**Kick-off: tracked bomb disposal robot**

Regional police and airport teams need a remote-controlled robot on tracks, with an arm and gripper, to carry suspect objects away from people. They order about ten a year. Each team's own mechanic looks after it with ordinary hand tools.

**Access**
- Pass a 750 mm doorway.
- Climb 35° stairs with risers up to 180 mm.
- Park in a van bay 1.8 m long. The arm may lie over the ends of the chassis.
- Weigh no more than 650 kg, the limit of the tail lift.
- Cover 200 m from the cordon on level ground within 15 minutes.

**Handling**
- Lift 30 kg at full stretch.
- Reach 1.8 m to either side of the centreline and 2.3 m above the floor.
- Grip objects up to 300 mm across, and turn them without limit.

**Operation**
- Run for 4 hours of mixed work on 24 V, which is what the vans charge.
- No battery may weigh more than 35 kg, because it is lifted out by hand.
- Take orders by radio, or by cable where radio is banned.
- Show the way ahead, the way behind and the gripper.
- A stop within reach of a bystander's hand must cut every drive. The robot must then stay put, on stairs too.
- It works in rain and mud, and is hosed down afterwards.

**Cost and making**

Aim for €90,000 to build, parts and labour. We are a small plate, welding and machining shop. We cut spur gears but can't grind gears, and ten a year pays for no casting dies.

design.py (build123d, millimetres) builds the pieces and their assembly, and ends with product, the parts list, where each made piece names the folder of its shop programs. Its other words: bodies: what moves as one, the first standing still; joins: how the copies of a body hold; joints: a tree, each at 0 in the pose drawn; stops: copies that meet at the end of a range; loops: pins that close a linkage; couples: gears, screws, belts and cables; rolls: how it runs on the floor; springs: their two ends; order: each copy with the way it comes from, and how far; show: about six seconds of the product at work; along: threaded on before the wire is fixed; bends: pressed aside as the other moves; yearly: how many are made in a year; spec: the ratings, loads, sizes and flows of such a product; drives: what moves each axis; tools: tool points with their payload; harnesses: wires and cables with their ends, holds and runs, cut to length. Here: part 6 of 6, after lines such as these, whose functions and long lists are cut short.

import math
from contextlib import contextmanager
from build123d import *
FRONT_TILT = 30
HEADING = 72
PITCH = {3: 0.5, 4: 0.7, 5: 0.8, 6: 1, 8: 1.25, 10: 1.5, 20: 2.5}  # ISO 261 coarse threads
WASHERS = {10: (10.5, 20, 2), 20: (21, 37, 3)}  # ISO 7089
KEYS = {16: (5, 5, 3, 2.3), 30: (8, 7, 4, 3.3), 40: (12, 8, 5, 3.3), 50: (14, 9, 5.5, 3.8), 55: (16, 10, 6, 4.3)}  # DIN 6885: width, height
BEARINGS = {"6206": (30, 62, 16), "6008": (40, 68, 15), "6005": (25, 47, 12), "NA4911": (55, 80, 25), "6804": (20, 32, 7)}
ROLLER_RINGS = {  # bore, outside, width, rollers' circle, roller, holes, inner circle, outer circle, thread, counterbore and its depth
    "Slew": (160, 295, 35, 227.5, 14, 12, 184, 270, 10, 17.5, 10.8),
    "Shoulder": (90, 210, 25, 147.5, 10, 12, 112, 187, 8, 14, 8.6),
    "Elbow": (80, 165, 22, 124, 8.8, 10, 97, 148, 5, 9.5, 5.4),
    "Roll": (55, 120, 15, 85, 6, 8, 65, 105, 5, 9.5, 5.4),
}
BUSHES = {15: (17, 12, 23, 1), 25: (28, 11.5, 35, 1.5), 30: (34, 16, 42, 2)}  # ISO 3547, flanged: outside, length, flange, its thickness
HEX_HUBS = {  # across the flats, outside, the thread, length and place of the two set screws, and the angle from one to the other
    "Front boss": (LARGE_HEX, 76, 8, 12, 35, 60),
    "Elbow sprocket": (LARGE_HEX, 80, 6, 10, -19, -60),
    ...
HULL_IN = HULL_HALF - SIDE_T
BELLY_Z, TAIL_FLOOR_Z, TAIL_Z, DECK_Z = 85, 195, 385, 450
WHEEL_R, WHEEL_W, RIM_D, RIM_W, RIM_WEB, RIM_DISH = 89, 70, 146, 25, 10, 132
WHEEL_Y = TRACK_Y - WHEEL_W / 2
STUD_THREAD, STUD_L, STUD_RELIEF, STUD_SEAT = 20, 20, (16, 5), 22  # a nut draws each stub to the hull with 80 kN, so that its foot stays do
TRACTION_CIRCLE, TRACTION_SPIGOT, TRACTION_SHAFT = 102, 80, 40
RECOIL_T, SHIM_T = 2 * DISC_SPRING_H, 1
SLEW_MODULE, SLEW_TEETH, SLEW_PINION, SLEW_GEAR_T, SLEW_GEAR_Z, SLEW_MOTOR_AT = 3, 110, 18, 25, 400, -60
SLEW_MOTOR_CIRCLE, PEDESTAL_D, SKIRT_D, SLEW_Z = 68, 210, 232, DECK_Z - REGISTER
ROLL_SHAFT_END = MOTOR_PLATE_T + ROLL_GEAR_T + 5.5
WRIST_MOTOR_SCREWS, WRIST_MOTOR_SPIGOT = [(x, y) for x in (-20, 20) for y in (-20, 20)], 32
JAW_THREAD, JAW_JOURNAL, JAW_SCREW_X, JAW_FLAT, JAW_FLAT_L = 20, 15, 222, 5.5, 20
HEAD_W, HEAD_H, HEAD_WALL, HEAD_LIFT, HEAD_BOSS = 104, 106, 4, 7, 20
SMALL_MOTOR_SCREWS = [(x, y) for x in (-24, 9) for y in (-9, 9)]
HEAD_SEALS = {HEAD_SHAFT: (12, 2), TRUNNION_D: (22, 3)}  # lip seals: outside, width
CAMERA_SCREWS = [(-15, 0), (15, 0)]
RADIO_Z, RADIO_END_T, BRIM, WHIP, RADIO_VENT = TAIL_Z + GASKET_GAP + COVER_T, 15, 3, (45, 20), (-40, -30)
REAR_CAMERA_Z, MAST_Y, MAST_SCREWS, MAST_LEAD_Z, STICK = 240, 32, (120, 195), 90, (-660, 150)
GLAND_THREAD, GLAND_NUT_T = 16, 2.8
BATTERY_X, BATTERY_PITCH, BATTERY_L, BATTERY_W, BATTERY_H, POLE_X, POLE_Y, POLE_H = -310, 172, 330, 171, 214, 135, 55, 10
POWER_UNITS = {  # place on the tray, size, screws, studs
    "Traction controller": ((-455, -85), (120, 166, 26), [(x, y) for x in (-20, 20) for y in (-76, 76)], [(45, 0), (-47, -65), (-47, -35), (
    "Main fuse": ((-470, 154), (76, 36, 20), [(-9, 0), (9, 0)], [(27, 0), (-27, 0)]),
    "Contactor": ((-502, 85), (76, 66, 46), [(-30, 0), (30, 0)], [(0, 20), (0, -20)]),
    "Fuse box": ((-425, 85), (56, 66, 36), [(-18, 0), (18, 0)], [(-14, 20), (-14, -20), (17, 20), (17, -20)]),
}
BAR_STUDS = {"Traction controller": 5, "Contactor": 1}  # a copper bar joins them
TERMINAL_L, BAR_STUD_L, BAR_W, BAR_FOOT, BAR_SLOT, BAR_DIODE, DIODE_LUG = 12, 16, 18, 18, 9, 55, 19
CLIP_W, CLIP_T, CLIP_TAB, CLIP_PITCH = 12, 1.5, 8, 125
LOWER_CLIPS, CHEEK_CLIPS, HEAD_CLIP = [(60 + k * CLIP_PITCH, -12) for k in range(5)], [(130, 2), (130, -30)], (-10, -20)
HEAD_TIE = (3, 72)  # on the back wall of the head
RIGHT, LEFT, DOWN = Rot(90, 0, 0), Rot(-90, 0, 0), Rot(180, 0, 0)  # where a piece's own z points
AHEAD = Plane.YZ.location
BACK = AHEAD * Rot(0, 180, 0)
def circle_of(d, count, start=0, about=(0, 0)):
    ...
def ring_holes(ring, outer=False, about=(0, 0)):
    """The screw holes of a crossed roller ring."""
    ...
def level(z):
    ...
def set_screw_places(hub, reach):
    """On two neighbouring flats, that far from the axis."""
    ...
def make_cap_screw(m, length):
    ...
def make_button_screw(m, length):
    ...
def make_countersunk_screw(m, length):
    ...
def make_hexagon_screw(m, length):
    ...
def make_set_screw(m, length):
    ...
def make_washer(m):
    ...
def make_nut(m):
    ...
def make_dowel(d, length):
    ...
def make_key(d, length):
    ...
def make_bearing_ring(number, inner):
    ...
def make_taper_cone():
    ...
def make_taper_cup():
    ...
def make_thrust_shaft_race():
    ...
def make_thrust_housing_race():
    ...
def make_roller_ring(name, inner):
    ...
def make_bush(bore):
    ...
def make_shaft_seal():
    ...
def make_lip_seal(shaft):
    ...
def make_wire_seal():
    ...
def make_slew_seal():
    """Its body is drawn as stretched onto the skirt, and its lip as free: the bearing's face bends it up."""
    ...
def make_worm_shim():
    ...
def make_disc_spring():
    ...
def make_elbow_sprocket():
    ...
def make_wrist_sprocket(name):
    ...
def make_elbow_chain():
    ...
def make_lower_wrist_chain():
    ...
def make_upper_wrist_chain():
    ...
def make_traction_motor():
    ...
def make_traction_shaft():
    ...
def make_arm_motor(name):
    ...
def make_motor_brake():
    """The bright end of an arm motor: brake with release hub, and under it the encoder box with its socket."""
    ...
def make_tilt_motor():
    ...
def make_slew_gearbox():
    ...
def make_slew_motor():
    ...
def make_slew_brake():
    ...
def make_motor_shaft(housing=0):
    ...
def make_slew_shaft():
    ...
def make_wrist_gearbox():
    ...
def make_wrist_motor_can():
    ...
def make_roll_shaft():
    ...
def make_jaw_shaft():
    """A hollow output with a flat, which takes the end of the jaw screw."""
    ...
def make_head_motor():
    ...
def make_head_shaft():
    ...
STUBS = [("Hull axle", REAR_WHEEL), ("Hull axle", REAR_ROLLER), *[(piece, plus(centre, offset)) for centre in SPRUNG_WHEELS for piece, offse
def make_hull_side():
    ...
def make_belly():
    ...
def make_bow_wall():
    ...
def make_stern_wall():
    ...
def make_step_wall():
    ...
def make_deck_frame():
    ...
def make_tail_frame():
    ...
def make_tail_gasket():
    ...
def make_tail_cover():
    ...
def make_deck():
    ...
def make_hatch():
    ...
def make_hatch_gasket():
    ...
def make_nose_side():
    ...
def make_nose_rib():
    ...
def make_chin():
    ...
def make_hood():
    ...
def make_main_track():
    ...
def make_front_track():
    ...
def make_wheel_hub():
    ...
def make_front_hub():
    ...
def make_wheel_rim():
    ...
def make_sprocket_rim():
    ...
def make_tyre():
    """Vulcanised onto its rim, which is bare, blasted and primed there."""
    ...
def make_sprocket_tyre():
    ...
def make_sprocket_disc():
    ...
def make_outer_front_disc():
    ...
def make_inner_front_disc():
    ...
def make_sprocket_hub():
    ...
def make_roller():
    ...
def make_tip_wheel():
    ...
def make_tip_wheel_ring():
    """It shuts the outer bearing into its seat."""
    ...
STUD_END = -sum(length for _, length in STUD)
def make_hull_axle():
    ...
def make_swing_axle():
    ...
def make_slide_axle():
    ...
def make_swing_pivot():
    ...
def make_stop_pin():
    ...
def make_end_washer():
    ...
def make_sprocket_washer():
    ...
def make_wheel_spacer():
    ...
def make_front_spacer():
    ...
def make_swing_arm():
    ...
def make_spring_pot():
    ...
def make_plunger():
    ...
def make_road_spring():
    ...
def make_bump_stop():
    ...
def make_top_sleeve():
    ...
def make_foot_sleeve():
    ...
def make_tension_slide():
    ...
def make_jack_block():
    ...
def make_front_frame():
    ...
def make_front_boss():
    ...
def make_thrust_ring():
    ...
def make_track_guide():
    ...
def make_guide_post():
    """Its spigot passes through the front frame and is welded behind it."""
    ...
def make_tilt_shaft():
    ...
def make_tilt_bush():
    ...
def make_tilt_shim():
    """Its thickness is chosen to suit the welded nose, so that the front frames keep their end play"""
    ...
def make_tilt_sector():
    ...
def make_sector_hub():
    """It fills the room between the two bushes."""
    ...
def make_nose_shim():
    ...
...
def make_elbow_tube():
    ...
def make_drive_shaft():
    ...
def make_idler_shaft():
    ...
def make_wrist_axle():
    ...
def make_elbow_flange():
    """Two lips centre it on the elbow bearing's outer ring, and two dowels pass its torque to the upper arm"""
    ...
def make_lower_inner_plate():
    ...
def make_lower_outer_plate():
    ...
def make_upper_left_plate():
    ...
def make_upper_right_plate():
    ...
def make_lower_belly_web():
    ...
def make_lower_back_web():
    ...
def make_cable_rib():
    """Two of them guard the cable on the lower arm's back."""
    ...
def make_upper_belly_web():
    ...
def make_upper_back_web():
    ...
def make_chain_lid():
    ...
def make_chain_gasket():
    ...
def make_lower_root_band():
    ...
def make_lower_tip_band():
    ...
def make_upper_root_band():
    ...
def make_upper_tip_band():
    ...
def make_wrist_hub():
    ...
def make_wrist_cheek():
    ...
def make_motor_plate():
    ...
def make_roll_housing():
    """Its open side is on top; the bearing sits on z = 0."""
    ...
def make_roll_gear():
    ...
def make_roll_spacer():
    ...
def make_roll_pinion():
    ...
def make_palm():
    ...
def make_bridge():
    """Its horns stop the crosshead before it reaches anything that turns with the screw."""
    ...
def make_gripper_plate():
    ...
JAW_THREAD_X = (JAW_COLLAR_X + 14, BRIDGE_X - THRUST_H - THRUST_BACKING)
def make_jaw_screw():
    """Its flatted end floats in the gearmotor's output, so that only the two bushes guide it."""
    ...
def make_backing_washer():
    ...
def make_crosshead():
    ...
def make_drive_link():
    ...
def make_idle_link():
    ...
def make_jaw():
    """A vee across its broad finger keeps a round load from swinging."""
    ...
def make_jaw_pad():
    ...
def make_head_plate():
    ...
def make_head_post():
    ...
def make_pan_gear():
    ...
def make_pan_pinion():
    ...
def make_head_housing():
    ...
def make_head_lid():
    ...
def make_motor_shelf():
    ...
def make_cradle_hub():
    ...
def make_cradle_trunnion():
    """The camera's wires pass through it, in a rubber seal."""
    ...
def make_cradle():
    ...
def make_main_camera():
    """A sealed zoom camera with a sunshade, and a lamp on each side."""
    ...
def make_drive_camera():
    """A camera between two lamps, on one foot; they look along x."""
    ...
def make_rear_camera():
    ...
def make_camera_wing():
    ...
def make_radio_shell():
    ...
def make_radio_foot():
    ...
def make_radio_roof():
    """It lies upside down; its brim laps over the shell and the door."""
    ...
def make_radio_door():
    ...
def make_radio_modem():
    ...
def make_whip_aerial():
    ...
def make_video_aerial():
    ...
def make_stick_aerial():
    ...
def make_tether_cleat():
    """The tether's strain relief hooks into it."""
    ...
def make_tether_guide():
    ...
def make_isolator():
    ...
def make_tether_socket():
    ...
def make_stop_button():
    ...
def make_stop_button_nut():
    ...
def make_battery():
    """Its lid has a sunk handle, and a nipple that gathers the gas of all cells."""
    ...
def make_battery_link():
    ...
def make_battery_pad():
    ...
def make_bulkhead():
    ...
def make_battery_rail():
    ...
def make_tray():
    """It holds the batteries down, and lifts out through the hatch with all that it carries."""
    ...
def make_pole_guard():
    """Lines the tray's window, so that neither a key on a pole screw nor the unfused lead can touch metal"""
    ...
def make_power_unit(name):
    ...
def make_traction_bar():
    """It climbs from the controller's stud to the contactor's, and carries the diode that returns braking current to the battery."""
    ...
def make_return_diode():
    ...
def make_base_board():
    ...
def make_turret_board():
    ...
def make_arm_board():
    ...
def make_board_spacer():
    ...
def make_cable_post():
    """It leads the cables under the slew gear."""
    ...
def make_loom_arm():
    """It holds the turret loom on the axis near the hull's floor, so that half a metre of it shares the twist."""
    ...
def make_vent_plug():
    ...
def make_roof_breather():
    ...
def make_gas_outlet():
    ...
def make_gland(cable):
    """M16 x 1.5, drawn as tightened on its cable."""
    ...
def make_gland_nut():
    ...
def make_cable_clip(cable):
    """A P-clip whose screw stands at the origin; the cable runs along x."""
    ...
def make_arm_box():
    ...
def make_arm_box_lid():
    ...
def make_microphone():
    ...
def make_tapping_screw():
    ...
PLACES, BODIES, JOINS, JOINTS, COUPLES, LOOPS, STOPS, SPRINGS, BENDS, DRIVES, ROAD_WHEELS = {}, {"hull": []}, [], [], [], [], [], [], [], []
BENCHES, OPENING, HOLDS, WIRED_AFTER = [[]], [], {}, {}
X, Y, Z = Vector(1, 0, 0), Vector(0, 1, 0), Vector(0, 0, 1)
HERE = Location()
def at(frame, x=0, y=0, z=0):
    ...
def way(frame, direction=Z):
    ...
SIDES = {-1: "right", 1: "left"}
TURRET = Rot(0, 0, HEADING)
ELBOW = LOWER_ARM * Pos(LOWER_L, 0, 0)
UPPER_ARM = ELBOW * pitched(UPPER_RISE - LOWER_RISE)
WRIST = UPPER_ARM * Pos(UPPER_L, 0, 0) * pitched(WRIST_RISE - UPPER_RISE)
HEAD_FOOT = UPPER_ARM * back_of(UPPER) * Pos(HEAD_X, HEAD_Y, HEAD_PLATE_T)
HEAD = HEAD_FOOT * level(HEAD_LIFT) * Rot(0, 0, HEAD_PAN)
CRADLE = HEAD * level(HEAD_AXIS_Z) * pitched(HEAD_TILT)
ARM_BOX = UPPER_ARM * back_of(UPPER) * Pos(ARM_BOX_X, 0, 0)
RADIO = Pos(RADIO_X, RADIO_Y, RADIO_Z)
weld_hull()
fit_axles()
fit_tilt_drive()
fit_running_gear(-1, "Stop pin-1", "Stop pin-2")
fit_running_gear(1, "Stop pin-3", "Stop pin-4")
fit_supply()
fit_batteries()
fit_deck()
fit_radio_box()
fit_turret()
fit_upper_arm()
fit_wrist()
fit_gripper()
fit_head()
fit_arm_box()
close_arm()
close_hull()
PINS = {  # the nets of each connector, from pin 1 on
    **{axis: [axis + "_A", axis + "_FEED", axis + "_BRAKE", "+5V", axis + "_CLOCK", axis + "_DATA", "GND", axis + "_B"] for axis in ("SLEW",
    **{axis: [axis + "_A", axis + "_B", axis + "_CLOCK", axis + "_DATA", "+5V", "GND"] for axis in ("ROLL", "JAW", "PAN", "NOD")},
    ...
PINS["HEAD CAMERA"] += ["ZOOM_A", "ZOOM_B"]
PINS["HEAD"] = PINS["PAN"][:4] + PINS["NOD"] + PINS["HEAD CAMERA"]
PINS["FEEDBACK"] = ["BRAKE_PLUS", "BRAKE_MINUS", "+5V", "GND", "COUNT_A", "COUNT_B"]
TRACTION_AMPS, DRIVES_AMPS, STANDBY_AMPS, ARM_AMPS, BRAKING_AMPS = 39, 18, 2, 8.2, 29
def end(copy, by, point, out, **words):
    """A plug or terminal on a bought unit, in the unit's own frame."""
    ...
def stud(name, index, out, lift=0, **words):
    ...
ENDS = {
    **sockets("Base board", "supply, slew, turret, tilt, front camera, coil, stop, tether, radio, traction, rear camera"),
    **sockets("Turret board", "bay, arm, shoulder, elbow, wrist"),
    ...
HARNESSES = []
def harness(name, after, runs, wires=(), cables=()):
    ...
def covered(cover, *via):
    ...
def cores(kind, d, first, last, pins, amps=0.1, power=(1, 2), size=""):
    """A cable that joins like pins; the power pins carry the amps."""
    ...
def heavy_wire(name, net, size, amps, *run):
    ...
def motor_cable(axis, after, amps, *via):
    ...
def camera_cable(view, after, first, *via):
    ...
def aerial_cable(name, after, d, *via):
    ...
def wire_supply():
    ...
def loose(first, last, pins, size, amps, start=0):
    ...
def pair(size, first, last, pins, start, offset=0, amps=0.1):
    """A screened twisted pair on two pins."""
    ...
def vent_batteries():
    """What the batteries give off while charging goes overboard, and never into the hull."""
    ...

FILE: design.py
def wire_traction():
    leads = {-1: ((50, -82), Y), 1: ((0, -132), -Z)}  # where they leave each motor
    ways = {"right red": [84], "right black": [64], "right encoder": [210, [-510, -128, 425]],
            "left red": [230, [-570, -58, 352]], "left black": [195, [-556, -32, 355]], "left encoder": [325, [-530, -36, 422], [-584, -25, 345]]}
    for number, side in enumerate(SIDES, 1):
        name, motor, (across, out) = SIDES[side], f"Traction motor-{number}", leads[side]
        for k, colour in enumerate(("red", "black")):
            lead, output = f"{name} {colour} lead", f"{name} {colour} output"
            ENDS.update({lead: end(motor, "lead", (227 + 16 * k, *across), out), output: stud("Traction controller", 2 * number - 1 + k, -X)})
            heavy_wire(f"{name.capitalize()} traction {colour}", f"{name.upper()}_{'AB'[k]}", "10 mm2 flex " + colour, TRACTION_AMPS, output, *ways[f"{name} {colour}"], lead)
        ENDS.update({name + " encoder": end(motor, "mould", (211, *across), out), name + " input": end("Traction controller-1", "Micro-Fit 2x3", (0, side * 45, 21), Z, row=Y)})
        harness(name.capitalize() + " brake and encoder cable", HULL_OPEN, [[name + " input", *ways[name + " encoder"], name + " encoder"]],
                cables=[cores("6x0.25 screened cable", 6, name + " input", name + " encoder", PINS["FEEDBACK"], 0.6)])
    harness("Traction bus", HULL_OPEN, [covered("twisted", "traction plug", 125, "controller bus")], loose("traction plug", "controller bus", PINS["TRACTION"], "AWG24", 0.1))


def wire_hull():
    motor_cable("tilt", HULL_OPEN, 12, 77, "bulkhead clip", 140, "tilt clip", 262)
    motor_cable("slew", "@deck", 8, 200, [-148, -130, 362], "slew gland", 21)
    camera_cable("front camera", HULL_OPEN, "front camera plug", 177, "camera clip", 310, [150, 10, 340], "nose clip", 184)
    harness("Stern signals", RADIO_OPEN,
            [*[[name + " plug", length, [-380, y, 397], "tray clip"] for name, length, y in (("rear camera", 175, 34), ("stop", 170, 22), ("tether", 190, 10), ("radio", 185, -8))],
             covered("spiral", "tray clip", 147, "signal clip"), ["signal clip", 280, [-750, -25, 275], "stop button"], ["signal clip", 251, [-720, 0, 310], "tether socket"],
             ["tray clip", 152, "radio step gland", 112, "radio gland", 215, at(RADIO, 25, -30, 90), "modem"],
             ["tray clip", 150, "rear camera step gland", 160, "rear camera gland", 345, at(RADIO, 0, -40, 100), at(RADIO, 15, -40, 200), "rear camera"]],
            cables=[cores("2x0.25 cable", 4.2, "stop plug", "stop button", PINS["STOP"], 0.25), cores("5x0.25 screened cable", 6, "tether plug", "tether socket", PINS["TETHER"]),
                    cores("6x0.25 screened cable", 6, "radio plug", "modem", PINS["RADIO"], 1.2), cores("4x0.25 screened robot cable", 6, "rear camera plug", "rear camera", PINS["REAR CAMERA"], 0.5)])
    aerial_cable("whip", RADIO_OPEN, 3, 85)
    ENDS["modem video"]["after"] = RADIO_OPEN
    aerial_cable("video", "Video aerial-1", 3, 62)
    aerial_cable("stick", RADIO_OPEN, 6, 225, at(RADIO, -25, -40, 90), "stick gland", 235)


def wire_turret():
    """Loose fine-stranded wires and three screened pairs take the turret's twist along its axis: laid straight at mid-range, 380 degrees a metre of the 427 that they bear."""
    ENDS["bay plug"]["after"] = HOLDS["turret clip"]["after"] = BAY_OPEN
    harness("Turret loom", HULL_OPEN,
            [["turret plug", 92, "loom 0 clip"], covered("ties", "loom 0 clip", 235, "loom 1 clip", 140, [-36, 0, 120], "loom 2 clip"),
             ["loom 2 clip", 530, "turret clip", 135, at(TURRET, -40, -22, 715), "bay plug"]],
            loose("turret plug", "bay plug", PINS["TURRET"], "1.5 mm2 flex", DRIVES_AMPS / 2)[:4], [pair(0.25, "turret plug", "bay plug", PINS["TURRET"], pin) for pin in (5, 7, 9)])
    for axis, amps, inside, outside in (("shoulder", 12, 165, 222), ("elbow", 10, 160, 166), ("wrist", 8, 160, 75)):
        motor_cable(axis, BAY_OPEN, amps, inside, axis + " gland", outside)


def wire_arm():
    ENDS["box plug"]["after"] = HOLDS["box gland"]["after"] = BOX_OPEN
    harness("Arm cable", BAY_OPEN,
            [["arm plug", 180, at(TURRET, -60, -45, 655), "arm gland", 490, at(TURRET, -50, 120, 590), at(TURRET, 20, 180, 630), at(TURRET, 35, 135, 710), "link 0 clip",
              *[stop for k in range(1, len(LOWER_CLIPS)) for stop in (CLIP_PITCH + 0.5, f"link {k} clip")],
              510, at(ELBOW, 0, 110, 150), at(UPPER_ARM, 70, 130, 240), at(UPPER_ARM, 160, 120, 140), "box gland", 66, "box plug"]],
            cables=[cores("4x0.75+6x0.25 screened twisted pair robot cable", 8, "arm plug", "box plug", 2 * ["ARM_24V>+24V"] + PINS["ARM"][2:], ARM_AMPS / 2, (1, 2, 3, 4), "0.75 mm2")])
    for axis, inside, z, outside in (("jaw", 65, 30, 135), ("roll", 83, -10, 255)):
        harness(axis.capitalize() + " motor cable", BOX_OPEN, [[axis + " plug", inside, axis + " gland", 340, at(WRIST, -40, -120, z), axis + " clip", outside, axis + " motor"]],
                cables=[cores("2x0.5+4x0.25 robot cable", 6, axis + " plug", axis + " motor", PINS[axis.upper()], 3.5, size="0.5 mm2")])
    camera_cable("grip camera", BOX_OPEN, "grip camera plug", 210, at(ARM_BOX, 98, -5, 30), at(ARM_BOX, 60, -25, 40), at(ARM_BOX, 30, 10, 38), "grip camera gland", 410, at(UPPER_ARM, 400, 140, 130))
    harness("Microphone leads", BOX_OPEN, [covered("twisted", "microphone plug", 65, "microphone")], loose("microphone plug", "microphone", PINS["MICROPHONE"], "AWG26", 0.01))
    HOLDS["head tie"] = {"tie": "Head housing-1", "at": at(HEAD, HEAD_WALL - HEAD_W / 2 + 8, *HEAD_TIE), "along": way(HEAD)}
    size = "AWG26 flex"
    camera = loose("head plug", "main camera", PINS["HEAD CAMERA"], size, 0.6, 10)  # the last two are twisted together
    harness("Head loom", BOX_OPEN,
            [["head plug", 75, "head gland"], covered("sleeve", "head gland", 136, "head clip"),
             covered("braid", "head clip", 330, at(HEAD_FOOT, 40, -45, -5), at(HEAD_FOOT, 5, -28, -42), at(HEAD_FOOT, 0, 0, -15), at(HEAD, 0, 0, 30), "head tie"),
             ["head tie", 70, at(HEAD, -38, -12, 92), "pan motor"], ["head tie", 115, at(HEAD, -36, 20, 90), at(HEAD, -32, 35, 45), "nod motor"],
             covered("sleeve", "head tie", 230, at(HEAD, -15, -5, 95), at(CRADLE, 0, -45), at(CRADLE, 0, -65), at(CRADLE, -8, -85, 40), "main camera")],
            loose("head plug", "pan motor", PINS["PAN"][:4], size, 0.4) + loose("head plug", "nod motor", PINS["NOD"], size, 0.4, 4)
            + loose("nod motor", "pan motor", PINS["PAN"], size, 0.1)[4:] + [camera[0], *camera[3:]],
            [pair(0.08, "head plug", "main camera", PINS["HEAD CAMERA"], 2, 10, 0.6)])


HULL_OPEN, RADIO_OPEN, BAY_OPEN, BOX_OPEN = [WIRED_AFTER[room] for room in ("hull", "radio", "bay", "box")]
wire_supply()
vent_batteries()
wire_traction()
wire_hull()
wire_turret()
wire_arm()


def copies(piece, shape):
    return [frame * shape for frame in PLACES[piece]]


if __name__ == "__main__":
    assembly = Compound(children=[
        *copies("Belly", make_belly()),  # Belly
        *copies("Hull side", make_hull_side()),  # Hull side
        *copies("Bow wall", make_bow_wall()),  # Bow wall
        *copies("Stern wall", make_stern_wall()),  # Stern wall
        *copies("Tether guide", make_tether_guide()),  # Tether guide
        *copies("Step wall", make_step_wall()),  # Step wall
        *copies("Tail frame", make_tail_frame()),  # Tail frame
        *copies("Deck frame", make_deck_frame()),  # Deck frame
        *copies("Chin", make_chin()),  # Chin
        *copies("Nose side", make_nose_side()),  # Nose side
        *copies("Nose rib", make_nose_rib()),  # Nose rib
        *copies("Hull axle", make_hull_axle()),  # Hull axle
        *copies("Washer 20", make_washer(20)),  # Washer 20
        *copies("Nut M20", make_nut(20)),  # Nut M20
        *copies("End washer", make_end_washer()),  # End washer
        *copies("Button screw M10x25", make_button_screw(10, 25)),  # Button screw M10x25
        *copies("Swing pivot", make_swing_pivot()),  # Swing pivot
        *copies("Button screw M10x16", make_button_screw(10, 16)),  # Button screw M10x16
        *copies("Button screw M10x20", make_button_screw(10, 20)),  # Button screw M10x20
        *copies("Stop pin", make_stop_pin()),  # Stop pin
        *copies("Sector hub", make_sector_hub()),  # Sector hub
        *copies("Tilt sector", make_tilt_sector()),  # Tilt sector
        *copies("Dowel 10x28", make_dowel(10, 28)),  # Dowel 10x28
        *copies("Cap screw M10x45", make_cap_screw(10, 45)),  # Cap screw M10x45
        *copies("Tilt shaft", make_tilt_shaft()),  # Tilt shaft
        *copies("Key 14x125", make_key(50, 125)),  # Key 14x125
        *copies("Tilt shim", make_tilt_shim()),  # Tilt shim
        *copies("Tilt bush", make_tilt_bush()),  # Tilt bush
        *copies("Cap screw M6x16", make_cap_screw(6, 16)),  # Cap screw M6x16
        *copies("Shaft seal", make_shaft_seal()),  # Shaft seal
        *copies("Nose seal", make_nose_seal()),  # Nose seal
        *copies("Tilt wall", make_tilt_wall()),  # Tilt wall
        *copies("Nose face", make_nose_face()),  # Nose face
        *copies("Worm", make_worm()),  # Worm
        *copies("Taper bearing cone", make_taper_cone()),  # Taper bearing cone
        *copies("Taper bearing cup", make_taper_cup()),  # Taper bearing cup
        *copies("Disc spring", make_disc_spring()),  # Disc spring
        *copies("Recoil cap", make_recoil_cap()),  # Recoil cap
        *copies("Cap screw M6x30", make_cap_screw(6, 30)),  # Cap screw M6x30
        *copies("Nose shim", make_nose_shim()),  # Nose shim
        *copies("Face shim", make_face_shim()),  # Face shim
        *copies("Dowel 10x24", make_dowel(10, 24)),  # Dowel 10x24
        *copies("Worm shim", make_worm_shim()),  # Worm shim
        *copies("Tilt motor", make_tilt_motor()),  # Tilt motor
        *copies("Tilt motor shaft", make_motor_shaft()),  # Tilt motor shaft
        *copies("Cap screw M6x25", make_cap_screw(6, 25)),  # Cap screw M6x25
        *copies("Drive camera", make_drive_camera()),  # Drive camera
        *copies("Cap screw M5x30", make_cap_screw(5, 30)),  # Cap screw M5x30
        *copies("Cable clip 6", make_cable_clip(6)),  # Cable clip 6
        *copies("Button screw M5x8", make_button_screw(5, 8)),  # Button screw M5x8
        *copies("Traction motor", make_traction_motor()),  # Traction motor
        *copies("Traction shaft", make_traction_shaft()),  # Traction shaft
        *copies("Cap screw M8x25", make_cap_screw(8, 25)),  # Cap screw M8x25
        *copies("Sprocket hub", make_sprocket_hub()),  # Sprocket hub
        *copies("Sprocket rim", make_sprocket_rim()),  # Sprocket rim
        *copies("Sprocket tyre", make_sprocket_tyre()),  # Sprocket tyre
        *copies("Sprocket disc", make_sprocket_disc()),  # Sprocket disc
        *copies("Cap screw M8x80", make_cap_screw(8, 80)),  # Cap screw M8x80
        *copies("Sprocket washer", make_sprocket_washer()),  # Sprocket washer
        *copies("Wheel hub", make_wheel_hub()),  # Wheel hub
        *copies("Wheel rim", make_wheel_rim()),  # Wheel rim
        *copies("Tyre", make_tyre()),  # Tyre
        *copies("Cap screw M8x40", make_cap_screw(8, 40)),  # Cap screw M8x40
        *copies("Bearing 6206 inner ring", make_bearing_ring("6206", True)),  # Bearing 6206 inner ring
        *copies("Bearing 6206 outer ring", make_bearing_ring("6206", False)),  # Bearing 6206 outer ring
        *copies("Wheel spacer", make_wheel_spacer()),  # Wheel spacer
        *copies("Roller", make_roller()),  # Roller
        *copies("Tension slide", make_tension_slide()),  # Tension slide
        *copies("Slide axle", make_slide_axle()),  # Slide axle
        *copies("Countersunk screw M10x30", make_countersunk_screw(10, 30)),  # Countersunk screw M10x30
        *copies("Washer 10", make_washer(10)),  # Washer 10
        *copies("Cap screw M10x30", make_cap_screw(10, 30)),  # Cap screw M10x30
        *copies("Jack block", make_jack_block()),  # Jack block
        *copies("Set screw M8x60", make_set_screw(8, 60)),  # Set screw M8x60
        *copies("Swing arm", make_swing_arm()),  # Swing arm
        *copies("Bush 25", make_bush(25)),  # Bush 25
        *copies("Swing axle", make_swing_axle()),  # Swing axle
        *copies("Top sleeve", make_top_sleeve()),  # Top sleeve
        *copies("Foot sleeve", make_foot_sleeve()),  # Foot sleeve
        *copies("Spring pot", make_spring_pot()),  # Spring pot
        *copies("Bump stop", make_bump_stop()),  # Bump stop
        *copies("Road spring", make_road_spring()),  # Road spring
        *copies("Plunger", make_plunger()),  # Plunger
        *copies("Cap screw M10x80", make_cap_screw(10, 80)),  # Cap screw M10x80
        *copies("Cap screw M10x55", make_cap_screw(10, 55)),  # Cap screw M10x55
        *copies("Front boss", make_front_boss()),  # Front boss
        *copies("Front frame", make_front_frame()),  # Front frame
        *copies("Guide post", make_guide_post()),  # Guide post
        *copies("Key 12x28", make_key(40, 28)),  # Key 12x28
        *copies("Set screw M8x12", make_set_screw(8, 12)),  # Set screw M8x12
        *copies("Thrust ring", make_thrust_ring()),  # Thrust ring
        *copies("Tip wheel", make_tip_wheel()),  # Tip wheel
        *copies("Tip wheel ring", make_tip_wheel_ring()),  # Tip wheel ring
        *copies("Track guide", make_track_guide()),  # Track guide
        *copies("Front hub", make_front_hub()),  # Front hub
        *copies("Outer front disc", make_outer_front_disc()),  # Outer front disc
        *copies("Cap screw M8x55", make_cap_screw(8, 55)),  # Cap screw M8x55
        *copies("Inner front disc", make_inner_front_disc()),  # Inner front disc
        *copies("Bearing 6008 inner ring", make_bearing_ring("6008", True)),  # Bearing 6008 inner ring
        *copies("Bearing 6008 outer ring", make_bearing_ring("6008", False)),  # Bearing 6008 outer ring
        *copies("Front spacer", make_front_spacer()),  # Front spacer
        *copies("Front track", make_front_track()),  # Front track
        *copies("Main track", make_main_track()),  # Main track
        *copies("Tether socket", make_tether_socket()),  # Tether socket
        *copies("Button screw M5x12", make_button_screw(5, 12)),  # Button screw M5x12
        *copies("Isolator", make_isolator()),  # Isolator
        *copies("Gas outlet", make_gas_outlet()),  # Gas outlet
        *copies("Stop button", make_stop_button()),  # Stop button
        *copies("Stop button nut", make_stop_button_nut()),  # Stop button nut
        *copies("Cable clip 12", make_cable_clip(12)),  # Cable clip 12
        *copies("Cable clip 24", make_cable_clip(24)),  # Cable clip 24
        *copies("Bulkhead", make_bulkhead()),  # Bulkhead
        *copies("Battery rail", make_battery_rail()),  # Battery rail
        *copies("Button screw M6x20", make_button_screw(6, 20)),  # Button screw M6x20
        *copies("Cable post", make_cable_post()),  # Cable post
        *copies("Loom arm", make_loom_arm()),  # Loom arm
        *copies("Countersunk screw M5x20", make_countersunk_screw(5, 20)),  # Countersunk screw M5x20
        *copies("Cable clip 8", make_cable_clip(8)),  # Cable clip 8
        *copies("Countersunk screw M6x20", make_countersunk_screw(6, 20)),  # Countersunk screw M6x20
        *copies("Battery", make_battery()),  # Battery
        *copies("Battery link", make_battery_link()),  # Battery link
        *copies("Cap screw M8x12", make_cap_screw(8, 12)),  # Cap screw M8x12
        *copies("Tray", make_tray()),  # Tray
        *copies("Pole guard", make_pole_guard()),  # Pole guard
        *copies("Battery pad", make_battery_pad()),  # Battery pad
        *copies("Traction controller", make_power_unit("Traction controller")),  # Traction controller
        *copies("Cap screw M4x14", make_cap_screw(4, 14)),  # Cap screw M4x14
        *copies("Main fuse", make_power_unit("Main fuse")),  # Main fuse
        *copies("Contactor", make_power_unit("Contactor")),  # Contactor
        *copies("Fuse box", make_power_unit("Fuse box")),  # Fuse box
        *copies("Board spacer", make_board_spacer()),  # Board spacer
        *copies("Base board", make_base_board()),  # Base board
        *copies("Cap screw M3x14", make_cap_screw(3, 14)),  # Cap screw M3x14
        *copies("Cable clip 14", make_cable_clip(14)),  # Cable clip 14
        *copies("Traction bar", make_traction_bar()),  # Traction bar
        *copies("Return diode", make_return_diode()),  # Return diode
        *copies("Nut M6", make_nut(6)),  # Nut M6
        *copies("Cap screw M5x16", make_cap_screw(5, 16)),  # Cap screw M5x16
        *copies("Deck", make_deck()),  # Deck
        *copies("Slew bearing outer ring", make_roller_ring("Slew", False)),  # Slew bearing outer ring
        *copies("Slew bearing inner ring", make_roller_ring("Slew", True)),  # Slew bearing inner ring
        *copies("Cap screw M10x35", make_cap_screw(10, 35)),  # Cap screw M10x35
        *copies("Button screw M6x10", make_button_screw(6, 10)),  # Button screw M6x10
        *copies("Gland 8", make_gland(8)),  # Gland 8
        *copies("Slew gearbox", make_slew_gearbox()),  # Slew gearbox
        *copies("Slew shaft", make_slew_shaft()),  # Slew shaft
        *copies("Slew motor", make_slew_motor()),  # Slew motor
        *copies("Slew brake", make_slew_brake()),  # Slew brake
        *copies("Cap screw M6x20", make_cap_screw(6, 20)),  # Cap screw M6x20
        *copies("Slew spacer", make_slew_spacer()),  # Slew spacer
        *copies("Slew gear", make_slew_gear()),  # Slew gear
        *copies("Cap screw M10x65", make_cap_screw(10, 65)),  # Cap screw M10x65
        *copies("Slew pinion", make_slew_pinion()),  # Slew pinion
        *copies("Pinion washer", make_pinion_washer()),  # Pinion washer
        *copies("Countersunk screw M8x20", make_countersunk_screw(8, 20)),  # Countersunk screw M8x20
        *copies("Button screw M8x20", make_button_screw(8, 20)),  # Button screw M8x20
        *copies("Hexagon screw M8x20", make_hexagon_screw(8, 20)),  # Hexagon screw M8x20
        *copies("Tail gasket", make_tail_gasket()),  # Tail gasket
        *copies("Tail cover", make_tail_cover()),  # Tail cover
        *copies("Radio foot", make_radio_foot()),  # Radio foot
        *copies("Stick aerial", make_stick_aerial()),  # Stick aerial
        *copies("Button screw M6x16", make_button_screw(6, 16)),  # Button screw M6x16
        *copies("Radio shell", make_radio_shell()),  # Radio shell
        *copies("Radio roof", make_radio_roof()),  # Radio roof
        *copies("Gland 6", make_gland(6)),  # Gland 6
        *copies("Gland nut", make_gland_nut()),  # Gland nut
        *copies("Roof breather", make_roof_breather()),  # Roof breather
        *copies("Whip aerial", make_whip_aerial()),  # Whip aerial
        *copies("Video aerial", make_video_aerial()),  # Video aerial
        *copies("Rear camera", make_rear_camera()),  # Rear camera
        *copies("Tether cleat", make_tether_cleat()),  # Tether cleat
        *copies("Radio modem", make_radio_modem()),  # Radio modem
        *copies("Cap screw M4x8", make_cap_screw(4, 8)),  # Cap screw M4x8
        *copies("Button screw M6x14", make_button_screw(6, 14)),  # Button screw M6x14
        *copies("Vent plug", make_vent_plug()),  # Vent plug
        *copies("Radio door", make_radio_door()),  # Radio door
        *copies("Pedestal", make_pedestal()),  # Pedestal
        *copies("Slew seal", make_slew_seal()),  # Slew seal

        *copies("Turret floor", make_turret_floor()),  # Turret floor
        *copies("Turret left wall", make_turret_left_wall()),  # Turret left wall
        *copies("Turret motor wall", make_turret_motor_wall()),  # Turret motor wall
        *copies("Turret front wall", make_turret_front_wall()),  # Turret front wall
        *copies("Countersunk screw M8x25", make_countersunk_screw(8, 25)),  # Countersunk screw M8x25
        *copies("Cap screw M10x110", make_cap_screw(10, 110)),  # Cap screw M10x110
        *copies("Shoulder bearing outer ring", make_roller_ring("Shoulder", False)),  # Shoulder bearing outer ring
        *copies("Shoulder bearing inner ring", make_roller_ring("Shoulder", True)),  # Shoulder bearing inner ring
        *copies("Cap screw M8x30", make_cap_screw(8, 30)),  # Cap screw M8x30
        *copies("Shoulder spacer", make_shoulder_spacer()),  # Shoulder spacer
        *copies("Bearing NA4911 inner ring", make_bearing_ring("NA4911", True)),  # Bearing NA4911 inner ring
        *copies("Bearing NA4911 outer ring", make_bearing_ring("NA4911", False)),  # Bearing NA4911 outer ring
        *copies("Worm wheel", make_worm_wheel()),  # Worm wheel
        *copies("Dowel 10x95", make_dowel(10, 95)),  # Dowel 10x95
        *copies("Bearing keeper", make_bearing_keeper()),  # Bearing keeper
        *copies("Cap screw M8x85", make_cap_screw(8, 85)),  # Cap screw M8x85
        *copies("Needle spacer", make_needle_spacer()),  # Needle spacer
        *copies("Root ring", make_root_ring()),  # Root ring
        *copies("Lower inner plate", make_lower_inner_plate()),  # Lower inner plate
        *copies("Lower back web", make_lower_back_web()),  # Lower back web
        *copies("Lower belly web", make_lower_belly_web()),  # Lower belly web
        *copies("Lower root band", make_lower_root_band()),  # Lower root band
        *copies("Lower tip band", make_lower_tip_band()),  # Lower tip band
        *copies("Cable rib", make_cable_rib()),  # Cable rib
        *copies("Button screw M5x20", make_button_screw(5, 20)),  # Button screw M5x20
        *copies("Drive tube", make_drive_tube()),  # Drive tube
        *copies("Key 16x50", make_key(55, 50)),  # Key 16x50
        *copies("Elbow wheel hub", make_elbow_wheel_hub()),  # Elbow wheel hub
        *copies("Cap screw M8x45", make_cap_screw(8, 45)),  # Cap screw M8x45
        *copies("Bush 30", make_bush(30)),  # Bush 30
        *copies("Drive shaft", make_drive_shaft()),  # Drive shaft
        *copies("Key 8x50", make_key(30, 50)),  # Key 8x50
        *copies("Wrist wheel hub", make_wrist_wheel_hub()),  # Wrist wheel hub
        *copies("Turret right wall", make_turret_right_wall()),  # Turret right wall
        *copies("Button screw M8x25", make_button_screw(8, 25)),  # Button screw M8x25
        *copies("Bearing cap", make_bearing_cap()),  # Bearing cap
        *copies("Bearing 6005 inner ring", make_bearing_ring("6005", True)),  # Bearing 6005 inner ring
        *copies("Bearing 6005 outer ring", make_bearing_ring("6005", False)),  # Bearing 6005 outer ring
        *copies("Button screw M5x16", make_button_screw(5, 16)),  # Button screw M5x16
        *copies("Turret board", make_turret_board()),  # Turret board
        *copies("Bay frame", make_bay_frame()),  # Bay frame
        *copies("Bay back", make_bay_back()),  # Bay back
        *copies("Door gasket", make_door_gasket()),  # Door gasket
        *copies("Bay door", make_bay_door()),  # Bay door
        *copies("Button screw M4x12", make_button_screw(4, 12)),  # Button screw M4x12
        *copies("Bay gasket", make_bay_gasket()),  # Bay gasket
        *copies("Bay lid", make_bay_lid()),  # Bay lid
        *copies("Recoil housing", make_recoil_housing()),  # Recoil housing
        *copies("Thrust cap", make_thrust_cap()),  # Thrust cap
        *copies("Shoulder motor", make_arm_motor("Shoulder")),  # Shoulder motor
        *copies("Shoulder motor shaft", make_motor_shaft(RECOIL_T)),  # Shoulder motor shaft
        *copies("Shoulder motor brake", make_motor_brake()),  # Shoulder motor brake
        *copies("Elbow motor", make_arm_motor("Elbow")),  # Elbow motor
        *copies("Elbow motor shaft", make_motor_shaft(RECOIL_T)),  # Elbow motor shaft
        *copies("Elbow motor brake", make_motor_brake()),  # Elbow motor brake
        *copies("Wrist motor", make_arm_motor("Wrist")),  # Wrist motor
        *copies("Wrist motor shaft", make_motor_shaft(RECOIL_T)),  # Wrist motor shaft
        *copies("Wrist motor brake", make_motor_brake()),  # Wrist motor brake
        *copies("Turret lid", make_turret_lid()),  # Turret lid
        *copies("Elbow spacer", make_elbow_spacer()),  # Elbow spacer
        *copies("Upper left plate", make_upper_left_plate()),  # Upper left plate
        *copies("Upper back web", make_upper_back_web()),  # Upper back web
        *copies("Upper belly web", make_upper_belly_web()),  # Upper belly web
        *copies("Upper root band", make_upper_root_band()),  # Upper root band
        *copies("Upper tip band", make_upper_tip_band()),  # Upper tip band
        *copies("Elbow bearing outer ring", make_roller_ring("Elbow", False)),  # Elbow bearing outer ring
        *copies("Elbow bearing inner ring", make_roller_ring("Elbow", True)),  # Elbow bearing inner ring
        *copies("Cap screw M5x45", make_cap_screw(5, 45)),  # Cap screw M5x45
        *copies("Elbow tube", make_elbow_tube()),  # Elbow tube
        *copies("Elbow flange", make_elbow_flange()),  # Elbow flange
        *copies("Set screw M6x10", make_set_screw(6, 10)),  # Set screw M6x10
        *copies("Dowel 12x24", make_dowel(12, 24)),  # Dowel 12x24
        *copies("Elbow sprocket", make_elbow_sprocket()),  # Elbow sprocket
        *copies("Elbow chain", make_elbow_chain()),  # Elbow chain
        *copies("Idler shaft", make_idler_shaft()),  # Idler shaft
        *copies("Wrist sprocket", make_wrist_sprocket("Wrist sprocket")),  # Wrist sprocket
        *copies("Wrist axle", make_wrist_axle()),  # Wrist axle
        *copies("Axle sprocket", make_wrist_sprocket("Axle sprocket")),  # Axle sprocket
        *copies("Upper wrist chain", make_upper_wrist_chain()),  # Upper wrist chain
        *copies("Lower wrist chain", make_lower_wrist_chain()),  # Lower wrist chain
        *copies("Dowel 6x24", make_dowel(6, 24)),  # Dowel 6x24
        *copies("Lower outer plate", make_lower_outer_plate()),  # Lower outer plate
        *copies("Cap shim", make_cap_shim()),  # Cap shim
        *copies("Upper right plate", make_upper_right_plate()),  # Upper right plate
        *copies("Chain gasket", make_chain_gasket()),  # Chain gasket
        *copies("Chain lid", make_chain_lid()),  # Chain lid
        *copies("Wrist cheek", make_wrist_cheek()),  # Wrist cheek
        *copies("Wrist hub", make_wrist_hub()),  # Wrist hub
        *copies("Camera wing", make_camera_wing()),  # Camera wing
        *copies("Cap screw M5x25", make_cap_screw(5, 25)),  # Cap screw M5x25
        *copies("Motor plate", make_motor_plate()),  # Motor plate
        *copies("Roll gearbox", make_wrist_gearbox()),  # Roll gearbox
        *copies("Roll shaft", make_roll_shaft()),  # Roll shaft
        *copies("Roll motor", make_wrist_motor_can()),  # Roll motor
        *copies("Cap screw M5x14", make_cap_screw(5, 14)),  # Cap screw M5x14
        *copies("Jaw gearbox", make_wrist_gearbox()),  # Jaw gearbox
        *copies("Jaw shaft", make_jaw_shaft()),  # Jaw shaft
        *copies("Jaw motor", make_wrist_motor_can()),  # Jaw motor
        *copies("Roll pinion", make_roll_pinion()),  # Roll pinion
        *copies("Roll housing", make_roll_housing()),  # Roll housing
        *copies("Roll bearing outer ring", make_roller_ring("Roll", False)),  # Roll bearing outer ring
        *copies("Roll bearing inner ring", make_roller_ring("Roll", True)),  # Roll bearing inner ring
        *copies("Cap screw M5x20", make_cap_screw(5, 20)),  # Cap screw M5x20
        *copies("Roll spacer", make_roll_spacer()),  # Roll spacer
        *copies("Roll gear", make_roll_gear()),  # Roll gear
        *copies("Cap screw M5x35", make_cap_screw(5, 35)),  # Cap screw M5x35
        *copies("Cap screw M5x50", make_cap_screw(5, 50)),  # Cap screw M5x50
        *copies("Palm", make_palm()),  # Palm
        *copies("Bush 15", make_bush(15)),  # Bush 15
        *copies("Jaw screw", make_jaw_screw()),  # Jaw screw
        *copies("Crosshead", make_crosshead()),  # Crosshead
        *copies("Backing washer", make_backing_washer()),  # Backing washer
        *copies("Thrust shaft race", make_thrust_shaft_race()),  # Thrust shaft race
        *copies("Thrust housing race", make_thrust_housing_race()),  # Thrust housing race
        *copies("Bridge", make_bridge()),  # Bridge
        *copies("Drive link", make_drive_link()),  # Drive link
        *copies("Dowel 12x60", make_dowel(12, 60)),  # Dowel 12x60
        *copies("Dowel 12x40", make_dowel(12, 40)),  # Dowel 12x40
        *copies("Idle link", make_idle_link()),  # Idle link
        *copies("Jaw", make_jaw()),  # Jaw
        *copies("Jaw pad", make_jaw_pad()),  # Jaw pad
        *copies("Gripper plate", make_gripper_plate()),  # Gripper plate
        *copies("Head plate", make_head_plate()),  # Head plate
        *copies("Head post", make_head_post()),  # Head post
        *copies("Countersunk screw M4x12", make_countersunk_screw(4, 12)),  # Countersunk screw M4x12
        *copies("Head housing", make_head_housing()),  # Head housing
        *copies("Bearing 6804 inner ring", make_bearing_ring("6804", True)),  # Bearing 6804 inner ring
        *copies("Bearing 6804 outer ring", make_bearing_ring("6804", False)),  # Bearing 6804 outer ring
        *copies("Head motor", make_head_motor()),  # Head motor
        *copies("Head shaft", make_head_shaft()),  # Head shaft
        *copies("Countersunk screw M3x8", make_countersunk_screw(3, 8)),  # Countersunk screw M3x8
        *copies("Lip seal 6", make_lip_seal(6)),  # Lip seal 6
        *copies("Lip seal 16", make_lip_seal(16)),  # Lip seal 16
        *copies("Pan gear", make_pan_gear()),  # Pan gear
        *copies("Motor shelf", make_motor_shelf()),  # Motor shelf
        *copies("Pan pinion", make_pan_pinion()),  # Pan pinion
        *copies("Tapping screw", make_tapping_screw()),  # Tapping screw
        *copies("Cradle hub", make_cradle_hub()),  # Cradle hub
        *copies("Set screw M4x12", make_set_screw(4, 12)),  # Set screw M4x12
        *copies("Cradle trunnion", make_cradle_trunnion()),  # Cradle trunnion
        *copies("Wire seal", make_wire_seal()),  # Wire seal
        *copies("Arm box", make_arm_box()),  # Arm box
        *copies("Arm board", make_arm_board()),  # Arm board
        *copies("Microphone", make_microphone()),  # Microphone
        *copies("Arm box lid", make_arm_box_lid()),  # Arm box lid
        *copies("Head lid", make_head_lid()),  # Head lid
        *copies("Cradle", make_cradle()),  # Cradle
        *copies("Main camera", make_main_camera()),  # Main camera
        *copies("Button screw M5x10", make_button_screw(5, 10)),  # Button screw M5x10
        *copies("Button screw M4x10", make_button_screw(4, 10)),  # Button screw M4x10
        *copies("Hatch gasket", make_hatch_gasket()),  # Hatch gasket
        *copies("Hatch", make_hatch()),  # Hatch
        *copies("Hood", make_hood()),  # Hood
    ])

S355, C45, ALLOY, BRONZE, STAINLESS = "structural steel S355", "steel C45", "alloy steel 42CrMo4", "phosphor bronze", "stainless steel 304"
PLATE, SHEET, HARD = "aluminium 6061-T6", "aluminium 5052-H32", "aluminium 7075-T6"
BLACK, DARK, BRIGHT = "#1d221f paint", "#2b2e2c paint", "aluminium"
MADE = [
    (S355, BLACK, "Belly, Hull side, Bow wall, Stern wall, Step wall, Tail frame, Deck frame, Chin, Nose side, Nose rib, Deck, Swing arm, Tension slide, Jack block, Front frame, Front boss, Guide post, Tether guide"),
    (S355, "zinc steel", "Wheel spacer, Front spacer, Thrust ring, Top sleeve, Foot sleeve, Bearing keeper"),
    (S355, "blackened steel", "Sprocket disc, Sprocket washer, Pinion washer"),
    (STAINLESS, "stainless steel", "End washer, Backing washer, Head post, Nose shim, Face shim, Tilt shim, Cap shim"),
    (C45, "blackened steel", "Swing axle, Slide axle, Sprocket hub, Sector hub, Slew gear, Slew pinion, Elbow wheel hub, Wrist wheel hub, Root ring, Wrist hub, Roll pinion, Jaw screw"),
    (ALLOY, "steel", "Tilt shaft, Drive tube, Elbow tube, Drive shaft, Idler shaft, Wrist axle"),
    (ALLOY, "blackened steel", "Hull axle, Swing pivot, Stop pin"),
    (C45, "chrome", "Plunger"),
    (BRONZE, "bronze", "Tilt bush, Crosshead, Pan gear, Pan pinion"),
    (PLATE, "#3b4034 paint", "Spring pot"),
    (PLATE, DARK, "Wheel hub, Front hub, Wheel rim, Tip wheel, Tip wheel ring, Outer front disc, Inner front disc"),
    (PLATE, BLACK, "Roller, Nose face, Recoil cap, Thrust cap, Recoil housing, Pedestal, Turret floor, Turret left wall, Turret right wall, Bearing cap, Elbow spacer, Lower inner plate, "
                   "Lower outer plate, Lower back web, Lower belly web, Upper left plate, Upper right plate, Upper back web, Upper belly web, Wrist cheek, Motor plate, Roll housing, Palm, Bridge, Head plate, "
                   "Cradle hub, Cradle trunnion, Radio foot, Radio roof, Tether cleat"),
    (PLATE, BRIGHT, "Sprocket rim, Tilt wall, Bulkhead, Battery rail, Tray, Cable post, Loom arm, Slew spacer, Shoulder spacer, Roll spacer, Camera wing, Needle spacer, Bay frame, Cable rib"),
    (HARD, BLACK, "Turret front wall, Turret motor wall"),
    (HARD, DARK, "Gripper plate, Drive link, Idle link"),
    (HARD, "dark grey anodised aluminium", "Roll gear"),
    (HARD, BRIGHT, "Jaw, Elbow flange"),
    (SHEET, BLACK, "Hatch, Tail cover, Hood, Turret lid, Bay lid, Bay back, Bay door, Chain lid, Lower root band, Lower tip band, Upper root band, Upper tip band, Head lid, Cradle, Radio shell, Radio door"),
    (SHEET, BRIGHT, "Motor shelf, Arm box lid"),
    ("copper", "copper", "Battery link"),
    ("copper", "red paint", "Traction bar"),
    ("spring steel", "blackened steel", "Road spring"),
    ("acetal (POM)", "black plastic", "Track guide"),
    ("PA12", "black plastic", "Head housing, Arm box, Pole guard"),
    ("rubber NR", "#5a5e5a rubber", "Tyre"),
    ("rubber NR", "black rubber", "Sprocket tyre"),
    ("rubber NR", "#5c3f2e rubber", "Jaw pad"),
    ("rubber EPDM", "black rubber", "Hatch gasket, Tail gasket, Bay gasket, Door gasket, Chain gasket, Battery pad"),
    ("foam", "black rubber", "Nose seal"),
    ("FR4", "green", "Base board, Turret board, Arm board"),
]


def threads(face, points, m, depth, male=False, pitch=None):
    return [{"male": male, "d": m, "pitch": pitch or PITCH[m], "from": at(face, *point), "to": at(face, *point, -depth)} for point in points]


def set_screw_threads(hub):
    across, outside, m, *_ = HEX_HUBS[hub]
    return [thread for face in set_screw_places(hub, outside / 2) for thread in threads(face, [(0, 0)], m, (outside - across) / 2)]


def bar_thread(name):
    _, size, _, terminals = POWER_UNITS[name]
    return threads(level(size[2] + BAR_STUD_L), [terminals[BAR_STUDS[name]]], 6, BAR_STUD_L, True)


def unit(bought, material, parts):
    """The pieces of one bought unit: name, finish, grams and threads of each."""
    return {name: {"bought": bought, "material": material, "finish": finish, "grams": grams, **({"threads": sum(tapping, [])} if tapping else {})} for name, finish, grams, *tapping in parts}


def standard(name):
    kind, _, size = name.rpartition(" ")
    if kind == "Key":
        width, length = map(int, size.split("x"))
        return {"bought": f"parallel key DIN6885 A {width} x {dict(row[:2] for row in KEYS.values())[width]} x {length}, steel C45", "material": C45, "finish": "steel"}
    norm = {"Cap screw": "ISO4762", "Button screw": "ISO7380", "Countersunk screw": "ISO10642", "Hexagon screw": "ISO4017", "Set screw": "ISO4026", "Nut": "ISO4032", "Dowel": "ISO2338"}[kind]
    return {"bought": f"{norm} {size}", "finish": "stainless steel"}


MIDDLE = [(0, 0)]
PIECES = {name: {"folder": name.lower().replace(" ", "_"), "material": material, "finish": finish} for material, finish, names in MADE for name in names.split(", ")}
PIECES["Jaw screw"]["threads"] = threads(level(JAW_THREAD_X[1]), MIDDLE, JAW_THREAD, JAW_THREAD_X[1] - JAW_THREAD_X[0], True)
for stub, _ in STUBS:
    PIECES[stub]["threads"] = threads(level(STUD_END + STUD_L), MIDDLE, STUD_THREAD, STUD_L, True)
PIECES["Crosshead"]["threads"] = threads(AHEAD * level(14), MIDDLE, JAW_THREAD, 28)
for units in (
    unit("endless corded rubber track 100 wide, 75 drive lugs at 40 pitch", "rubber", [("Main track", "#3c3f3c rubber", 8300)]),
    unit("endless corded rubber track 70 wide, 31 drive lugs at 40 pitch", "rubber", [("Front track", "#3c3f3c rubber", 2500)]),
    unit("bevel planetary gear motor 24 V 800 W, 94 to 1, 220 N m, with brake and encoder", "steel",
         [("Traction motor", "black paint", 15500, threads(HERE, circle_of(TRACTION_CIRCLE, 8, 22.5), 8, 16)), ("Traction shaft", "steel", 1600, threads(level(WHEEL_Y + WHEEL_W - HULL_IN - 1), MIDDLE, 10, 24))]),
    unit("bevel planetary gear motor 24 V 300 W, 75 to 1, 56 N m, with brake and absolute encoder", "steel", [("Tilt motor", "black paint", 6400), ("Tilt motor shaft", "steel", 75)]),
    *[unit(f"planetary gear motor 24 V {watts} W, {ratio} to 1, {torque} N m, with brake and absolute encoder", "steel",
           [(name + " motor", "black paint", grams), (name + " motor shaft", "steel", 75), (name + " motor brake", "aluminium", 1000)])
      for name, watts, ratio, torque, grams in (("Shoulder", 300, 70, 52, 6000), ("Elbow", 250, 50, 32, 5000), ("Wrist", 200, 32, 17, 3400))],
    unit("bevel planetary gear motor 24 V 200 W, 160 to 1, 60 N m, with brake and absolute encoder", "steel",
         [("Slew gearbox", "aluminium", 2900, threads(HERE, circle_of(SLEW_MOTOR_CIRCLE, 6), 6, 12)), ("Slew motor", "#24282c paint", 2600), ("Slew brake", "aluminium", 1000),
          ("Slew shaft", "steel", 210, threads(level(DECK_Z - SLEW_GEAR_Z + 1), MIDDLE, 6, 16))]),
    *[unit(f"worm gear motor 24 V {rating}, self-locking, with multi-turn absolute encoder", "steel",
           [(name + " gearbox", "black paint", 600, threads(HERE, WRIST_MOTOR_SCREWS, 5, 10)), (name + " motor", "black paint", 450), (name + " shaft", "steel", 160, *end)])
      for name, rating, *end in (("Roll", "80 W, 19 rpm, 20 N m", threads(level(ROLL_SHAFT_END), MIDDLE, 6, 14)), ("Jaw", "80 W, 40 rpm, 10 N m, 17 N m for seconds"))],
    unit("worm gear motor 12 V 6 rpm, 2.5 N m at stall, with multi-turn absolute encoder", "zinc alloy", [("Head motor", "zinc alloy", 160, threads(HERE, SMALL_MOTOR_SCREWS, 3, 6)), ("Head shaft", "steel", 6)]),
    *[unit(f"bolted crossed roller bearing {' x '.join(map(str, ROLLER_RINGS[name][:3]))}, with lip seals on both sides" + ", and four dowel holes in its inner ring" * (name == "Shoulder"), "bearing steel",
           [(name + " bearing outer ring", "blackened steel", outer), (name + " bearing inner ring", "blackened steel", inner, threads(level(ROLLER_RINGS[name][2]), ring_holes(name), ROLLER_RINGS[name][8], ROLLER_RINGS[name][2]))])
      for name, outer, inner in (("Slew", 6546, 4854), ("Shoulder", 3041, 1859), ("Elbow", 1479, 1121), ("Roll", 631, 369))],
    *[unit(f"{kind} bearing {number}{seals}, {' x '.join(map(str, BEARINGS[number]))}", "bearing steel", [(f"Bearing {number} inner ring", "steel", grams / 4), (f"Bearing {number} outer ring", "blackened steel", 3 * grams / 4)])
      for kind, number, seals, grams in (("ball", "6206", "-2RS", 200), ("ball", "6008", "-2RS", 190), ("ball", "6005", "-2RS", 80), ("needle roller", "NA4911", "", 400), ("ball", "6804", "-2RS", 18))],
    unit("tapered roller bearing ISO 355 4CC, bore 30, outside 55, 17 wide", "bearing steel", [("Taper bearing cone", "steel", 115), ("Taper bearing cup", "steel", 55)]),
    *[unit(f"flanged composite bush {bore} x {outside} x {length}, flange {flange}", "bronze", [(f"Bush {bore}", "bronze", grams)]) for (bore, (outside, length, flange, _)), grams in zip(BUSHES.items(), (6, 15, 32))],
    unit("axial ball bearing ISO 104 series 11, bore 15, outside 28, 9 high", "bearing steel", [("Thrust shaft race", "steel", 15), ("Thrust housing race", "steel", 9)]),
    unit("rotary shaft seal 50 x 62 x 7, type A, nbr", "rubber NBR", [("Shaft seal", "black rubber", 12)]),
    *[unit(f"sealing ring with one lip, {d} x {outside} x {width}, nbr", "rubber NBR", [(f"Lip seal {d}", "black rubber", 1)]) for d, (outside, width) in HEAD_SEALS.items()],
    unit("cable sealing insert 10 x 5 x 16, silicone", "silicone", [("Wire seal", "black rubber", 1)]),
    unit("polyurethane rubber buffer ISO 10069-1, 25 x 10.5 x 125, 90 Shore A", "rubber", [("Bump stop", "red rubber", 62)]),
    unit("disc spring DIN 2093 A, 50 x 25.4 x 3, 12000 N", "spring steel", [("Disc spring", "blackened steel", 34)]),
    unit("V-ring seal, type L, for a 232 shaft, nbr", "rubber NBR", [("Slew seal", "black rubber", 25)]),
    unit("shim rings DIN 988, 45 x 55, a pack of 0.1 to 2", "steel", [("Worm shim", "steel", 6)]),
    unit("worm shaft of a matched worm gear set, module 4, one start, case-hardened to 60 HRC and ground", "case-hardening steel 16MnCr5", [("Worm", "steel", 1710)]),
    unit("throated worm wheel rim of a matched worm gear set, module 4, 40 teeth, CuAl10Ni", "bronze", [("Worm wheel", "bronze", 3310)]),
    unit("throated worm wheel segment of a matched worm gear set, module 4, 15 of 40 teeth, CuAl10Ni", "bronze", [("Tilt sector", "bronze", 2150)]),
    *[unit(f"sprocket {kind}, with two set screw threads", "steel", [(name, "steel", grams, set_screw_threads(name))]) for name, kind, grams in (
        ("Elbow sprocket", "12B-2, 17 teeth, hexagon bore 46", 1680), ("Wrist sprocket", "12B-1, 15 teeth, hexagon bore 1 inch", 750), ("Axle sprocket", "12B-1, 15 teeth, hexagon bore 1 1/4 inch", 680))],
    unit("roller chain 12B-2, duplex, 73 pitches closed by an M12 turnbuckle tensioner", "steel", [("Elbow chain", "grey steel", 3500)]),
    unit("roller chain 12B-1, simplex, 71 pitches closed by an M12 turnbuckle tensioner", "steel", [("Lower wrist chain", "grey steel", 1720)]),
    unit("roller chain 12B-1, simplex, 61 pitches closed by an M12 turnbuckle tensioner", "steel", [("Upper wrist chain", "grey steel", 1500)]),
    unit("sealed lead-acid battery 12 V 100 Ah, with carrying handle and central degassing", "ABS", [("Battery", "grey plastic", 30500, threads(level(BATTERY_H + POLE_H), [(POLE_X, POLE_Y), (-POLE_X, POLE_Y)], 8, 12))]),
    unit("two-channel dc motor controller 24 V 2 x 80 A, CAN, with brake outputs and a hard-wired enable input", "aluminium", [("Traction controller", "aluminium", 900, bar_thread("Traction controller"))]),
    unit("fuse holder with 125 A bolt-down fuse", "PA6", [("Main fuse", "black plastic", 90)]),
    unit("sealed contactor 150 A, coil 24 V", "PA6", [("Contactor", "black plastic", 400, bar_thread("Contactor"))]),
    unit("rectifier diode 70 A 400 V, DO-5, anode on its M6 stud", "copper", [("Return diode", "steel", 17, threads(HERE, MIDDLE, 6, TERMINAL_L, True))]),
    unit("two-way fuse box with 20 A and 3 A fuses", "PA6", [("Fuse box", "black plastic", 120)]),
    unit("battery isolator switch 48 V 200 A", "PA6", [("Isolator", "black plastic", 220, threads(HERE, [(0, -22), (0, 22)], 5, 10))]),
    unit("sealed circular panel socket, 8 poles, with a 15 A fuse on its charging pole", "aluminium", [("Tether socket", "black paint", 70, threads(HERE, [(0, -22), (0, 22)], 5, 8))]),
    unit("emergency stop button 22 mm for panels to 6 mm, twist release, 1 NC", "PA6",
         [("Stop button", "red plastic", 45, threads(HERE, MIDDLE, 22, 15, True, 1.5)), ("Stop button nut", "grey plastic", 4, threads(level(6), MIDDLE, 22, 6, False, 1.5))]),
    unit("sealed colour zoom camera 12 V with two LED lamps, zoom and focus by RS-485", "aluminium", [("Main camera", "white paint", 850, threads(DOWN, CAMERA_SCREWS, 5, 10))]),
    unit("sealed colour camera 12 V between two LED lamps", "aluminium", [("Drive camera", "#aab6c2 paint", 380, threads(BACK * level(18), [(-40, 8), (40, 8)], 5, 12))]),
    unit("sealed colour camera 12 V with LED ring", "aluminium", [("Rear camera", "black paint", 240, threads(DOWN, [(0, -14), (0, 14)], 5, 10))]),
    unit("radio modem with video transmitter 12 V 10 W", "aluminium", [("Radio modem", "aluminium", 450)]),
    unit("whip aerial with ground plane", "steel", [("Whip aerial", "black paint", 320, threads(HERE, MIDDLE, GLAND_THREAD, RADIO_END_T + BRIM, True, 1.5))]),
    unit("video aerial on its mast", "aluminium", [("Video aerial", "light grey paint", 220, threads(BACK, [(0, z) for z in MAST_SCREWS], 5, 10))]),
    unit("collinear stick aerial", "PA6", [("Stick aerial", "#d8d2c6 plastic", 160, threads(DOWN, MIDDLE, 6, 12))]),
    unit("sealed panel microphone 5 V with preamplifier, line level", "aluminium", [("Microphone", "black paint", 15, threads(HERE, MIDDLE, GLAND_THREAD, 8, True, 1.5))]),
    unit("membrane vent plug M16 x 1.5, IP68", "PA6", [("Vent plug", "black plastic", 5, threads(HERE, MIDDLE, GLAND_THREAD, 8, True, 1.5))]),
    unit("mushroom breather M16 x 1.5, IP67", "PA6", [("Roof breather", "white plastic", 12, threads(HERE, MIDDLE, GLAND_THREAD, 8, True, 1.5))]),
    unit("bulkhead hose fitting M16 x 1.5 with sintered flame arrester", "brass", [("Gas outlet", "steel", 35, threads(HERE, MIDDLE, GLAND_THREAD, 8, True, 1.5))]),
    unit("lock nut for cable glands M16 x 1.5", "brass", [("Gland nut", "steel", 3, threads(level(GLAND_NUT_T), MIDDLE, GLAND_THREAD, GLAND_NUT_T, False, 1.5))]),
    *[unit(f"cable gland M16 x 1.5, nylon, IP68, on a {cable} mm cable", "PA6", [(f"Gland {cable}", "black plastic", 9, threads(HERE, MIDDLE, GLAND_THREAD, 8, True, 1.5))]) for cable in (6, 8)],
    *[unit(f"screw-down nylon cable clamp for a {cable} mm cable", "PA6", [(f"Cable clip {cable}", "black plastic", 1)]) for cable in (6, 8, 12, 14, 24)],
    unit("plain round spacer 6 x 3.2 x 8", "PA6", [("Board spacer", "white plastic", 0.2)]),
    {f"Washer {m}": {"bought": f"ISO7089 M{m}"} for m in WASHERS},
    {"Tapping screw": {"bought": "TAPPING 2.9x9.5"}},
):
    PIECES.update(units)
PIECES.update({name: standard(name) for name in PLACES if name not in PIECES})

JAWS = next(joint["range"] for joint in JOINTS if joint["name"] == "jaws")
product = {
    "name": "Tracked bomb disposal robot",
    "yearly": 10,
    "pieces": PIECES,
    "bodies": BODIES,
    "joins": JOINS,
    "joints": JOINTS,
    "stops": STOPS,
    "loops": LOOPS,
    "couples": COUPLES,
    "springs": SPRINGS,
    "bends": BENDS,
    "drives": DRIVES,
    "tools": [{"on": "Palm-1", "at": at(WRIST, 690), "payload_kg": 30}],
    "rolls": {"along": list(X), "wheels": ROAD_WHEELS, "driven_by": ROAD_WHEELS[0][0]},
    # Battery rail, 98 A and 176 A for seconds: 2 x 12 V 100 Ah in series, 125 A fuse, isolator; the tether charges it through a 15 A fuse on the battery's side of the isolator.
    # The stop button opens the contactor's coil and the traction controller's enable input, which cuts every drive and lets the brakes fall in; the base board senses it.
    # Until they bite, braking current, 29 A down a stair, goes back to the battery by a diode across the contactor. The base board precharges the switched rail before it closes the contactor, and clamps its spikes.
    # Switched 24 V, 78 A, by a copper bar: traction controller, with both traction motors, their brakes and encoders on leads of their own.
    # Switched 24 V, 20 A fuse: base board (slew and tilt motor cables) and, by the turret loom, turret board (shoulder, elbow and wrist motor cables); each cable has motor, encoder and brake, the last behind a 1 A fuse.
    # These five bridges and those of roll and jaws report their current, and the controllers slow the axes down where their sum would pass that fuse.
    # Arm 24 V, 8.2 A and 11 A while the jaws bite, 15 A blade fuse: arm board, by the arm cable; it drives roll and jaw motors, and from 12 V 2 A the head loom (pan, nod, main camera) and the grip camera.
    # Standby 24 V, 3 A fuse: contactor coil, 5 V 1 A for logic and encoders, 12 V 2 A for radio modem, front and rear camera.
    "harnesses": HARNESSES,
    "order": BENCHES[0],
    "show": [
        {"move": {"right track": 300, "left track": 300, "turret": -HEADING, "front tilt": 2 - FRONT_TILT, "camera tilt": -40, "jaws": JAWS[1]}, "seconds": 2},
        {"move": {"shoulder": -30, "elbow": -45, "wrist": 35, "camera tilt": 5}, "seconds": 2},
        {"move": {"jaws": round(0.8 * JAWS[0])}, "seconds": 1},
        {"move": {"shoulder": 10, "elbow": -20, "wrist": 15, "gripper roll": 90, "camera tilt": -25}, "seconds": 1.5},
        {"move": {"right track": 0, "left track": 0, "turret": 0, "front tilt": 30, "shoulder": 0, "elbow": 0, "wrist": 0, "gripper roll": 0, "camera pan": -70}, "seconds": 2},
    ],
    "spec": {"grams": 550000, "volts": 24, "run_hours": 4},
}
